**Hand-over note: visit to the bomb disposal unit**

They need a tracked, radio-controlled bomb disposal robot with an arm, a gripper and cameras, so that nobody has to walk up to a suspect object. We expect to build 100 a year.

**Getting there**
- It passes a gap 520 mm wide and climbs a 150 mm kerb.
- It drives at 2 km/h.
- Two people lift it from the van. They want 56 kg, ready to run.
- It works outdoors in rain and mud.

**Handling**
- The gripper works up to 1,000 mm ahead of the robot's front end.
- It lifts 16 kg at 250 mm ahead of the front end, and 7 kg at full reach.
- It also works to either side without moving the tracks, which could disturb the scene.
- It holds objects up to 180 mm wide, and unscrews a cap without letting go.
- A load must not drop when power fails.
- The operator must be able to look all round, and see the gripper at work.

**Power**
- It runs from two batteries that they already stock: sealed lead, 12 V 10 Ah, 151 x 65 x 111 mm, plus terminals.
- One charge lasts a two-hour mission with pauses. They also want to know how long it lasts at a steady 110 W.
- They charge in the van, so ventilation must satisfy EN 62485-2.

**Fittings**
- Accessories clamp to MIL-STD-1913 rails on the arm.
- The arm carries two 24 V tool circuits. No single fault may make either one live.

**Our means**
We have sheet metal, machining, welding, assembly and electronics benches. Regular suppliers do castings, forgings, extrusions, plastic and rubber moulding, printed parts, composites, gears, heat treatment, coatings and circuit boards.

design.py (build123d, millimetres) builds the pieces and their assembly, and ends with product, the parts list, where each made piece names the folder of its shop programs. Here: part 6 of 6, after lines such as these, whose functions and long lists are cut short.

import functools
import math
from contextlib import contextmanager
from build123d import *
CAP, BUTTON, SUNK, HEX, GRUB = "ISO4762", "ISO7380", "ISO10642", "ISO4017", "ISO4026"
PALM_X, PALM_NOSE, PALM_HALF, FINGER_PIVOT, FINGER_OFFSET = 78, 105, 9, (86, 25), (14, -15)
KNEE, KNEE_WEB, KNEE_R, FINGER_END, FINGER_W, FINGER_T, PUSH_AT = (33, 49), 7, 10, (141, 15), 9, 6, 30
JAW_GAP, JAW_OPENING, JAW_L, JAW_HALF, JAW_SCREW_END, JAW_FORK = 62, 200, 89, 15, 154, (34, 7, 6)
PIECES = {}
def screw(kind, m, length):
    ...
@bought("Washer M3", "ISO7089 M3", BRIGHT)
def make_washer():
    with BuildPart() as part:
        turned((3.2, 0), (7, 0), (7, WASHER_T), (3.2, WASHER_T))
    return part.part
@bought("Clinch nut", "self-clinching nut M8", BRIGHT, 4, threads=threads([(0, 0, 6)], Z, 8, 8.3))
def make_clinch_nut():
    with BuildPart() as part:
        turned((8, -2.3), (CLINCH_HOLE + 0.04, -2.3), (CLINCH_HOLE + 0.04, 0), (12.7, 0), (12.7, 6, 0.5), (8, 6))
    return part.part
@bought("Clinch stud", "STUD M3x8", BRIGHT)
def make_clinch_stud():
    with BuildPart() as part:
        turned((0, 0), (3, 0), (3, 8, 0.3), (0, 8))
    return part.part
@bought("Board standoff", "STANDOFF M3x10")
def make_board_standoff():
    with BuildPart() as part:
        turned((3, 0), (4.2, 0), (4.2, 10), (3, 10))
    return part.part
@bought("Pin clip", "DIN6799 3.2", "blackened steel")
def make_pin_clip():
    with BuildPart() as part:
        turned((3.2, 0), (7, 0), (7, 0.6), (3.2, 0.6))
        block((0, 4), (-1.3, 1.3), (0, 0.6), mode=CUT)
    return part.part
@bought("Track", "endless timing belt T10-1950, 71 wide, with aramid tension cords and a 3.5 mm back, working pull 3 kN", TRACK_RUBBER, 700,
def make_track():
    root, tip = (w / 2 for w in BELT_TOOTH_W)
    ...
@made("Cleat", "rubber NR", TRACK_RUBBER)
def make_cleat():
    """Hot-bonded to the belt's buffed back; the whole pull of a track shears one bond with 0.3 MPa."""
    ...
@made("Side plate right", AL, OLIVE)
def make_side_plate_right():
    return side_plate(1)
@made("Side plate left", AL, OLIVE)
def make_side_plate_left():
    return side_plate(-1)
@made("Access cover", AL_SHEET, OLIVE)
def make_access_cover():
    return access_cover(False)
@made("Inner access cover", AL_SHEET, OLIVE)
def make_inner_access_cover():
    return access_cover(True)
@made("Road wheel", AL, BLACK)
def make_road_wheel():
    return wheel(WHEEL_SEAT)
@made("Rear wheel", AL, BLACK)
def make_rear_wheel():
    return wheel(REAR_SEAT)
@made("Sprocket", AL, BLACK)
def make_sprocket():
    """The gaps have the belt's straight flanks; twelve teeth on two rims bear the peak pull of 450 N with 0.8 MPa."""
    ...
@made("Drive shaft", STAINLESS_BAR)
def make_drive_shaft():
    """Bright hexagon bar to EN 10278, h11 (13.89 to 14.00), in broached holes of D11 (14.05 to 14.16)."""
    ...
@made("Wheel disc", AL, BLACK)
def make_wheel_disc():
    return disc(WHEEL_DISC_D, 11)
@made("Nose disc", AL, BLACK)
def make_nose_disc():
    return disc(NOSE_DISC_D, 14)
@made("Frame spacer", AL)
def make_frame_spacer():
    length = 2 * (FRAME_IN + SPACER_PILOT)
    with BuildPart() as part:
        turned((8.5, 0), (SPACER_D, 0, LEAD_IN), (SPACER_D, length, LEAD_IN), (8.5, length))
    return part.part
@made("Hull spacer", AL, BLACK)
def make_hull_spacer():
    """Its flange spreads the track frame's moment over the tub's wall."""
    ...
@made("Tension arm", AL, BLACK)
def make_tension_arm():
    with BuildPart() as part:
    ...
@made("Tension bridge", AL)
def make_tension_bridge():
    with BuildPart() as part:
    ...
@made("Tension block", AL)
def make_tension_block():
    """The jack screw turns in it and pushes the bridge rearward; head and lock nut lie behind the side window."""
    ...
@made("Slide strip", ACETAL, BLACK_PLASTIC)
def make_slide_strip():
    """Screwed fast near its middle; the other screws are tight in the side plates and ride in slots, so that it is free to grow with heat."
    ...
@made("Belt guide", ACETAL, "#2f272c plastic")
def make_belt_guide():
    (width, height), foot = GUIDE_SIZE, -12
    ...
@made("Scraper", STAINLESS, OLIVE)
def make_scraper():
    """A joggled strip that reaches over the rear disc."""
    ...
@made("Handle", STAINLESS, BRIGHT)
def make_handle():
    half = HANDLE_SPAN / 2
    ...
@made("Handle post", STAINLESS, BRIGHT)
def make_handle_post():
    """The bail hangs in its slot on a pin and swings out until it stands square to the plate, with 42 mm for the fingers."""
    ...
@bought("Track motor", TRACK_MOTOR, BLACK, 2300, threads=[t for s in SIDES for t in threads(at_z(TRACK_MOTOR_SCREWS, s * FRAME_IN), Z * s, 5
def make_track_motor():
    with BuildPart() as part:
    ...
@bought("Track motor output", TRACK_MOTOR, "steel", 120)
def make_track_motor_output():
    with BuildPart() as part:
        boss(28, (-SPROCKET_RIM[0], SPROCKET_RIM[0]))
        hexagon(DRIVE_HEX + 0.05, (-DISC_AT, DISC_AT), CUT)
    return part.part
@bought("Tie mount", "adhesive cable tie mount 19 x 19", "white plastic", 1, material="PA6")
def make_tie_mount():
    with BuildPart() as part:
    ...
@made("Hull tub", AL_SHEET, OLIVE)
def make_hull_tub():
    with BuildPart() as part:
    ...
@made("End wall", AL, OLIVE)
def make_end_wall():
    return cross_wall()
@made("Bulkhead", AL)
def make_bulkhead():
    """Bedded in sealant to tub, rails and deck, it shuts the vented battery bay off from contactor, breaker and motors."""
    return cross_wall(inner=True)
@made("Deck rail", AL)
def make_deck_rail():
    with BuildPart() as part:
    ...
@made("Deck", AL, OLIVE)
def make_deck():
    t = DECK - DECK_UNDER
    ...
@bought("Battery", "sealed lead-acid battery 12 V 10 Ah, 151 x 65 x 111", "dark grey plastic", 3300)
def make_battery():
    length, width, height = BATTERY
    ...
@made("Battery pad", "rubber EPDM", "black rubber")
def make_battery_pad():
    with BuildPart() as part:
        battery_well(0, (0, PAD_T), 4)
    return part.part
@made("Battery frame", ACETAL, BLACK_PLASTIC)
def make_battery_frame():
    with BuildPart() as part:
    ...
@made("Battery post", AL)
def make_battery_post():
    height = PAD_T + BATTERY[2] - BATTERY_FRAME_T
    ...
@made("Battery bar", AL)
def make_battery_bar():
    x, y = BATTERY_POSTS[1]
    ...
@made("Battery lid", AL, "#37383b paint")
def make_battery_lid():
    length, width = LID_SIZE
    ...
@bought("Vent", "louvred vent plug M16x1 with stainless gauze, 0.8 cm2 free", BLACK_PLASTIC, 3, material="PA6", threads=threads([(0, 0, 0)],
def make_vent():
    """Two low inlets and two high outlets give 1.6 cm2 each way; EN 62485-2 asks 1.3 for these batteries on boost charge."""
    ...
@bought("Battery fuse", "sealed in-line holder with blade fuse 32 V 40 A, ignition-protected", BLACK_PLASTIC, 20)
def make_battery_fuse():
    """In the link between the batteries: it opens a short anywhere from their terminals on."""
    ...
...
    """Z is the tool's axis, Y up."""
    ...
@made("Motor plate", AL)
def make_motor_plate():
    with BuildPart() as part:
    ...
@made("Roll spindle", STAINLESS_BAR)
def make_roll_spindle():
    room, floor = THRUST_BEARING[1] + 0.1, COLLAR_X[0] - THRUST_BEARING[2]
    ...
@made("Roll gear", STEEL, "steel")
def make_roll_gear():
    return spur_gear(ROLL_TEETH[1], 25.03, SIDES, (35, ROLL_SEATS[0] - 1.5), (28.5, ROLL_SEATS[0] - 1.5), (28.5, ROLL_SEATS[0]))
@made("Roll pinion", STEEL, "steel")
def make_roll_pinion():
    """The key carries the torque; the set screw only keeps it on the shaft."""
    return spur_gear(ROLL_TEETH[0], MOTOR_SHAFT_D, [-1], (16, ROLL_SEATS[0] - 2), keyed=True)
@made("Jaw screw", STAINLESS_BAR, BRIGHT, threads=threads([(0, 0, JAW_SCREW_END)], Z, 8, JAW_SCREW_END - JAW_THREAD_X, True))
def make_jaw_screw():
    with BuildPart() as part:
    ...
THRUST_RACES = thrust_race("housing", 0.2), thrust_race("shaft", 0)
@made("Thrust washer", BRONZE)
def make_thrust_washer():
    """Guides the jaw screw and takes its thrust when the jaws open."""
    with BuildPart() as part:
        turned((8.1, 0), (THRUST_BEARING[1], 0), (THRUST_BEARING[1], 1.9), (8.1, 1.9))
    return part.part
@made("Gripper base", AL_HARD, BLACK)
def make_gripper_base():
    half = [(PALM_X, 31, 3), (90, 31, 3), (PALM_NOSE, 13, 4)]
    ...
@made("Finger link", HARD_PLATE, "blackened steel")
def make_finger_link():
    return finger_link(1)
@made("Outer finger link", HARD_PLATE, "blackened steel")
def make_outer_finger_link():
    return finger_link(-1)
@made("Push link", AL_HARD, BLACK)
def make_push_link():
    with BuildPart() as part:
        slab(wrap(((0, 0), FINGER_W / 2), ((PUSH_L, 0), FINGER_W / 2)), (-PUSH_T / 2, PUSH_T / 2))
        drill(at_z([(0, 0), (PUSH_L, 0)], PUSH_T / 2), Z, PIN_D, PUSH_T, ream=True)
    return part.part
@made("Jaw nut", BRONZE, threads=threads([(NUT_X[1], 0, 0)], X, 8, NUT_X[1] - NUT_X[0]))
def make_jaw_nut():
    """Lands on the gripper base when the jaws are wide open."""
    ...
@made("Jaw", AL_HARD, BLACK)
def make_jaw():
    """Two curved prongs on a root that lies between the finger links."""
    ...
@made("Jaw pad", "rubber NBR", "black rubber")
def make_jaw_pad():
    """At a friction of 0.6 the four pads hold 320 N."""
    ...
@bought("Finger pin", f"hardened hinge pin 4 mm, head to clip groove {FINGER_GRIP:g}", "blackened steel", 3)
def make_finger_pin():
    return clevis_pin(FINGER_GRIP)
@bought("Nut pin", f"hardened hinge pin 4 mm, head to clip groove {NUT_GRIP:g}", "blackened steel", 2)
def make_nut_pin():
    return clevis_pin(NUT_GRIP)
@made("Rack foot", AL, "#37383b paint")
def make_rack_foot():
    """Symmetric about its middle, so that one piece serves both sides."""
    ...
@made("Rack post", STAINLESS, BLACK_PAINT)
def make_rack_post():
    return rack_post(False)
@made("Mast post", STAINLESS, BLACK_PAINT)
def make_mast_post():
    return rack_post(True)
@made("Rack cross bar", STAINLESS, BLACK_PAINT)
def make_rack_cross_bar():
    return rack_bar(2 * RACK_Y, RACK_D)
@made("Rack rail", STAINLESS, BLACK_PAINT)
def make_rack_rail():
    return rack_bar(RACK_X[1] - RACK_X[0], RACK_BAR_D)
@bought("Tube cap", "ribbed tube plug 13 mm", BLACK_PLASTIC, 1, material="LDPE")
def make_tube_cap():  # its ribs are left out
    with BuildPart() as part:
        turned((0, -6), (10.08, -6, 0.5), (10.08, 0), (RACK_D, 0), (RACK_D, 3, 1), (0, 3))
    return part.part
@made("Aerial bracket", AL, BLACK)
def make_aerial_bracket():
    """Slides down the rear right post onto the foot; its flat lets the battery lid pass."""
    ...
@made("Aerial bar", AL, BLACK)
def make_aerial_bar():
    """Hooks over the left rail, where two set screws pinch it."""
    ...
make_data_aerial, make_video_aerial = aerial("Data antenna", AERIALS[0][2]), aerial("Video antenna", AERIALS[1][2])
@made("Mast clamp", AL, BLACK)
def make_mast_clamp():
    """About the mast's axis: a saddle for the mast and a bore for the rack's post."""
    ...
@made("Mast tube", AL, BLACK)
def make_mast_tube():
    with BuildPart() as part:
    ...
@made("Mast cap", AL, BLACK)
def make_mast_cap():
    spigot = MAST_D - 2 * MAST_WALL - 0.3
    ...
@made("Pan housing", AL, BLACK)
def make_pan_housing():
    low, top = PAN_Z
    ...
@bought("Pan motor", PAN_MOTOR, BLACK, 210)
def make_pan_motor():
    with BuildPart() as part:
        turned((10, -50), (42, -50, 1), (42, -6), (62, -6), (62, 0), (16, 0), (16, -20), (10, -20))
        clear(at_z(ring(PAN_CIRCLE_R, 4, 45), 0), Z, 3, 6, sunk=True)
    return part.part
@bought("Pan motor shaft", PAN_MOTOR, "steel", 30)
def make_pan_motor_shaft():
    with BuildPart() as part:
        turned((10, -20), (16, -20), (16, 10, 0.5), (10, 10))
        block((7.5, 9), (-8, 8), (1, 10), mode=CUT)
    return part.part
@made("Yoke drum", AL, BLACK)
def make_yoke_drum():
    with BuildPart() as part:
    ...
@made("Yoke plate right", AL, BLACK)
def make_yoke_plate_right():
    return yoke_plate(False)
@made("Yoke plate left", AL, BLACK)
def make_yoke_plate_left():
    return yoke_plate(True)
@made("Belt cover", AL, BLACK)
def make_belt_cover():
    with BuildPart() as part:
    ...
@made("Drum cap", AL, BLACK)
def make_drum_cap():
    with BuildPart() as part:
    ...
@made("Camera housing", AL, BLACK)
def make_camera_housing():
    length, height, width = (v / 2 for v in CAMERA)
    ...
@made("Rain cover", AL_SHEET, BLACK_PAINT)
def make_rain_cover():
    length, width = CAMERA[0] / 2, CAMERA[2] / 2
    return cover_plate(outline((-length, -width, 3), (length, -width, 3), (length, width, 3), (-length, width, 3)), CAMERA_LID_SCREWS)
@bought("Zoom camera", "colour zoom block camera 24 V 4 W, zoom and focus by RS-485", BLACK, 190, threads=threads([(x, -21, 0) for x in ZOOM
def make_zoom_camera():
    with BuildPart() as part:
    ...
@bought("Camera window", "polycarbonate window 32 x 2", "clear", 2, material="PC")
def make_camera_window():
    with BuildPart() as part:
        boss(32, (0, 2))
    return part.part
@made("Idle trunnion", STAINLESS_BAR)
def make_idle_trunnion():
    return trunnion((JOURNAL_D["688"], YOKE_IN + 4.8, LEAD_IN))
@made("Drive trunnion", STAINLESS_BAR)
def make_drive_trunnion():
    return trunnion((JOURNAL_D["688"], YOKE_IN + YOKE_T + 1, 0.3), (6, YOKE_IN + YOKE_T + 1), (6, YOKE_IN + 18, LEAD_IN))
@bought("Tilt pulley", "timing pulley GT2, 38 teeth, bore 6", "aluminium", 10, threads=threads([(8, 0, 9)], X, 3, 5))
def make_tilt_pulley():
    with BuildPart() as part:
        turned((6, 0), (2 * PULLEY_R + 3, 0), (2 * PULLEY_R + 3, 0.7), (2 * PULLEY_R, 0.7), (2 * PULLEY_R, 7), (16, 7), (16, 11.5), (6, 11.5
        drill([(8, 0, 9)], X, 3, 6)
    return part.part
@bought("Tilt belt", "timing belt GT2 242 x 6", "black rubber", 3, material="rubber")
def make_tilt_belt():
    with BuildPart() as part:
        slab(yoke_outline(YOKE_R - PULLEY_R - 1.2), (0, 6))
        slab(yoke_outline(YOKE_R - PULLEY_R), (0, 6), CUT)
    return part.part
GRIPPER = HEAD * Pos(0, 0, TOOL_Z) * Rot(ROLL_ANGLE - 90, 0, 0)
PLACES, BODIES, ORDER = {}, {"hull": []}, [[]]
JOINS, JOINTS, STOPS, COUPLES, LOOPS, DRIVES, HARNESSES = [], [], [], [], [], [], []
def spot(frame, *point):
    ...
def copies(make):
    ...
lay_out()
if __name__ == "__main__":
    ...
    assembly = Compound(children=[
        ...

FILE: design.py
        *copies(screw(BUTTON, 3, 6)),  # Button screw M3x6
        *copies(screw(BUTTON, 4, 20)),  # Button screw M4x20
        *copies(screw(SUNK, 4, 20)),  # Countersunk screw M4x20
        *copies(screw(HEX, 8, 60)),  # Hex bolt M8x60
        *copies(screw(SUNK, 5, 12)),  # Countersunk screw M5x12
        *copies(screw(SUNK, 5, 16)),  # Countersunk screw M5x16
        *copies(screw(SUNK, 3, 16)),  # Countersunk screw M3x16
        *copies(screw(SUNK, 3, 12)),  # Countersunk screw M3x12
        *copies(screw(HEX, 6, 16)),  # Hex bolt M6x16
        *copies(screw(HEX, 8, 100)),  # Hex bolt M8x100
        *copies(screw(SUNK, 4, 12)),  # Countersunk screw M4x12
        *copies(screw(CAP, 3, 12)),  # Cap screw M3x12
        *copies(screw(BUTTON, 8, 16)),  # Button screw M8x16
        *copies(screw(SUNK, 6, 25)),  # Countersunk screw M6x25
        *copies(screw(SUNK, 4, 14)),  # Countersunk screw M4x14
        *copies(screw(CAP, 4, 16)),  # Cap screw M4x16
        *copies(screw(SUNK, 3, 10)),  # Countersunk screw M3x10
        *copies(screw(BUTTON, 5, 12)),  # Button screw M5x12
        *copies(screw(BUTTON, 3, 10)),  # Button screw M3x10
        *copies(screw(BUTTON, 3, 8)),  # Button screw M3x8
        *copies(screw(CAP, 5, 10)),  # Cap screw M5x10
        *copies(screw(CAP, 2, 4)),  # Cap screw M2x4
        *copies(screw(SUNK, 3, 8)),  # Countersunk screw M3x8
        *copies(screw(BUTTON, 3, 4)),  # Button screw M3x4
        *copies(screw(BUTTON, 3, 5)),  # Button screw M3x5
        *copies(screw(SUNK, 5, 10)),  # Countersunk screw M5x10
        *copies(screw(GRUB, 4, 8)),  # Set screw M4x8
        *copies(screw(CAP, 5, 12)),  # Cap screw M5x12
        *copies(screw(GRUB, 4, 5)),  # Set screw M4x5
        *copies(screw(CAP, 3, 10)),  # Cap screw M3x10
        *copies(screw(CAP, 4, 40)),  # Cap screw M4x40
        *copies(screw(HEX, 6, 20)),  # Hex bolt M6x20
        *copies(screw(BUTTON, 4, 16)),  # Button screw M4x16
        *copies(screw(CAP, 4, 8)),  # Cap screw M4x8
        *copies(screw(CAP, 5, 35)),  # Cap screw M5x35
        *copies(screw(GRUB, 5, 10)),  # Set screw M5x10
        *copies(screw(GRUB, 5, 6)),  # Set screw M5x6
        *copies(screw(GRUB, 5, 16)),  # Set screw M5x16
        *copies(screw(GRUB, 5, 8)),  # Set screw M5x8
        *copies(screw(GRUB, 3, 5)),  # Set screw M3x5
        *copies(screw(BUTTON, 3, 20)),  # Button screw M3x20
        *copies(screw(CAP, 3, 16)),  # Cap screw M3x16
        *copies(screw(GRUB, 4, 12)),  # Set screw M4x12
        *copies(screw(GRUB, 8, 8)),  # Set screw M8x8
        *copies(screw(GRUB, 8, 16)),  # Set screw M8x16
        *copies(screw(GRUB, 8, 20)),  # Set screw M8x20
    ])
    product = {
        "name": "Tracked EOD robot with arm",
        "yearly": 100,
        "pieces": {name: PIECES[name] for name in PLACES},
        "bodies": BODIES, "joins": JOINS, "joints": JOINTS, "stops": STOPS, "couples": COUPLES, "loops": LOOPS, "drives": DRIVES,
        "harnesses": HARNESSES,
        "order": ORDER[0],
        "rolls": {"along": [1, 0, 0], "wheels": [["right track", "Sprocket-1"], ["left track", "Sprocket-3"]]},
        # Load chart at 75% of the tipping load, by reach from the turret's axis. 16 kg is lifted with the slide in, and 7 kg with it out by 200 at most.
        #   Within 20 degrees of ahead: 16 kg to 620 mm, 7 kg to 1,000, 5 kg to 1,250, 4 kg at the full 1,445.
        #   At any turret angle: 16 kg to 500 mm, 7 kg to 720, 5 kg to 850, 1.5 kg at 1,445.
        # The deck's two moment sensors weigh the arm at rest and in motion. With the encoders and the tilt sensor for slopes, the controller halts any axis, the turret too, that would leave the chart.
        "tools": [{"on": "Gripper base-1", "at": spot(GRIPPER, FINGER_PIVOT[0] + FINGER_END[0] + JAW_L / 2, 0), "payload_kg": 7}],
        "spec": {"grams": 56000, "size": [None, 440, None], "volts": 24, "watts": 110, "run_hours": 2,
                 "loads": [{"on": f"Handle-{k}", "newtons": 300, "way": [0, 0, 1]} for k in (1, 2)]},  # carried by two
        "show": [
            {"move": {"roll": 300, "pan": 25, "tilt": -40}, "seconds": 1.2},
            {"move": {"shoulder": 105, "elbow": 65, "wrist": 5, "slide": 100, "jaws": 4500}, "seconds": 1.8},
            {"move": {"slide": 220, "gripper roll": 2}, "seconds": 0.6},
            {"move": {"jaws": 300}, "seconds": 0.6},
            {"move": {"shoulder": 55, "elbow": 60, "wrist": -20, "slide": 0, "turret": 45, "pan": 65, "gripper roll": 182}, "seconds": 1.8},
        ],
    }
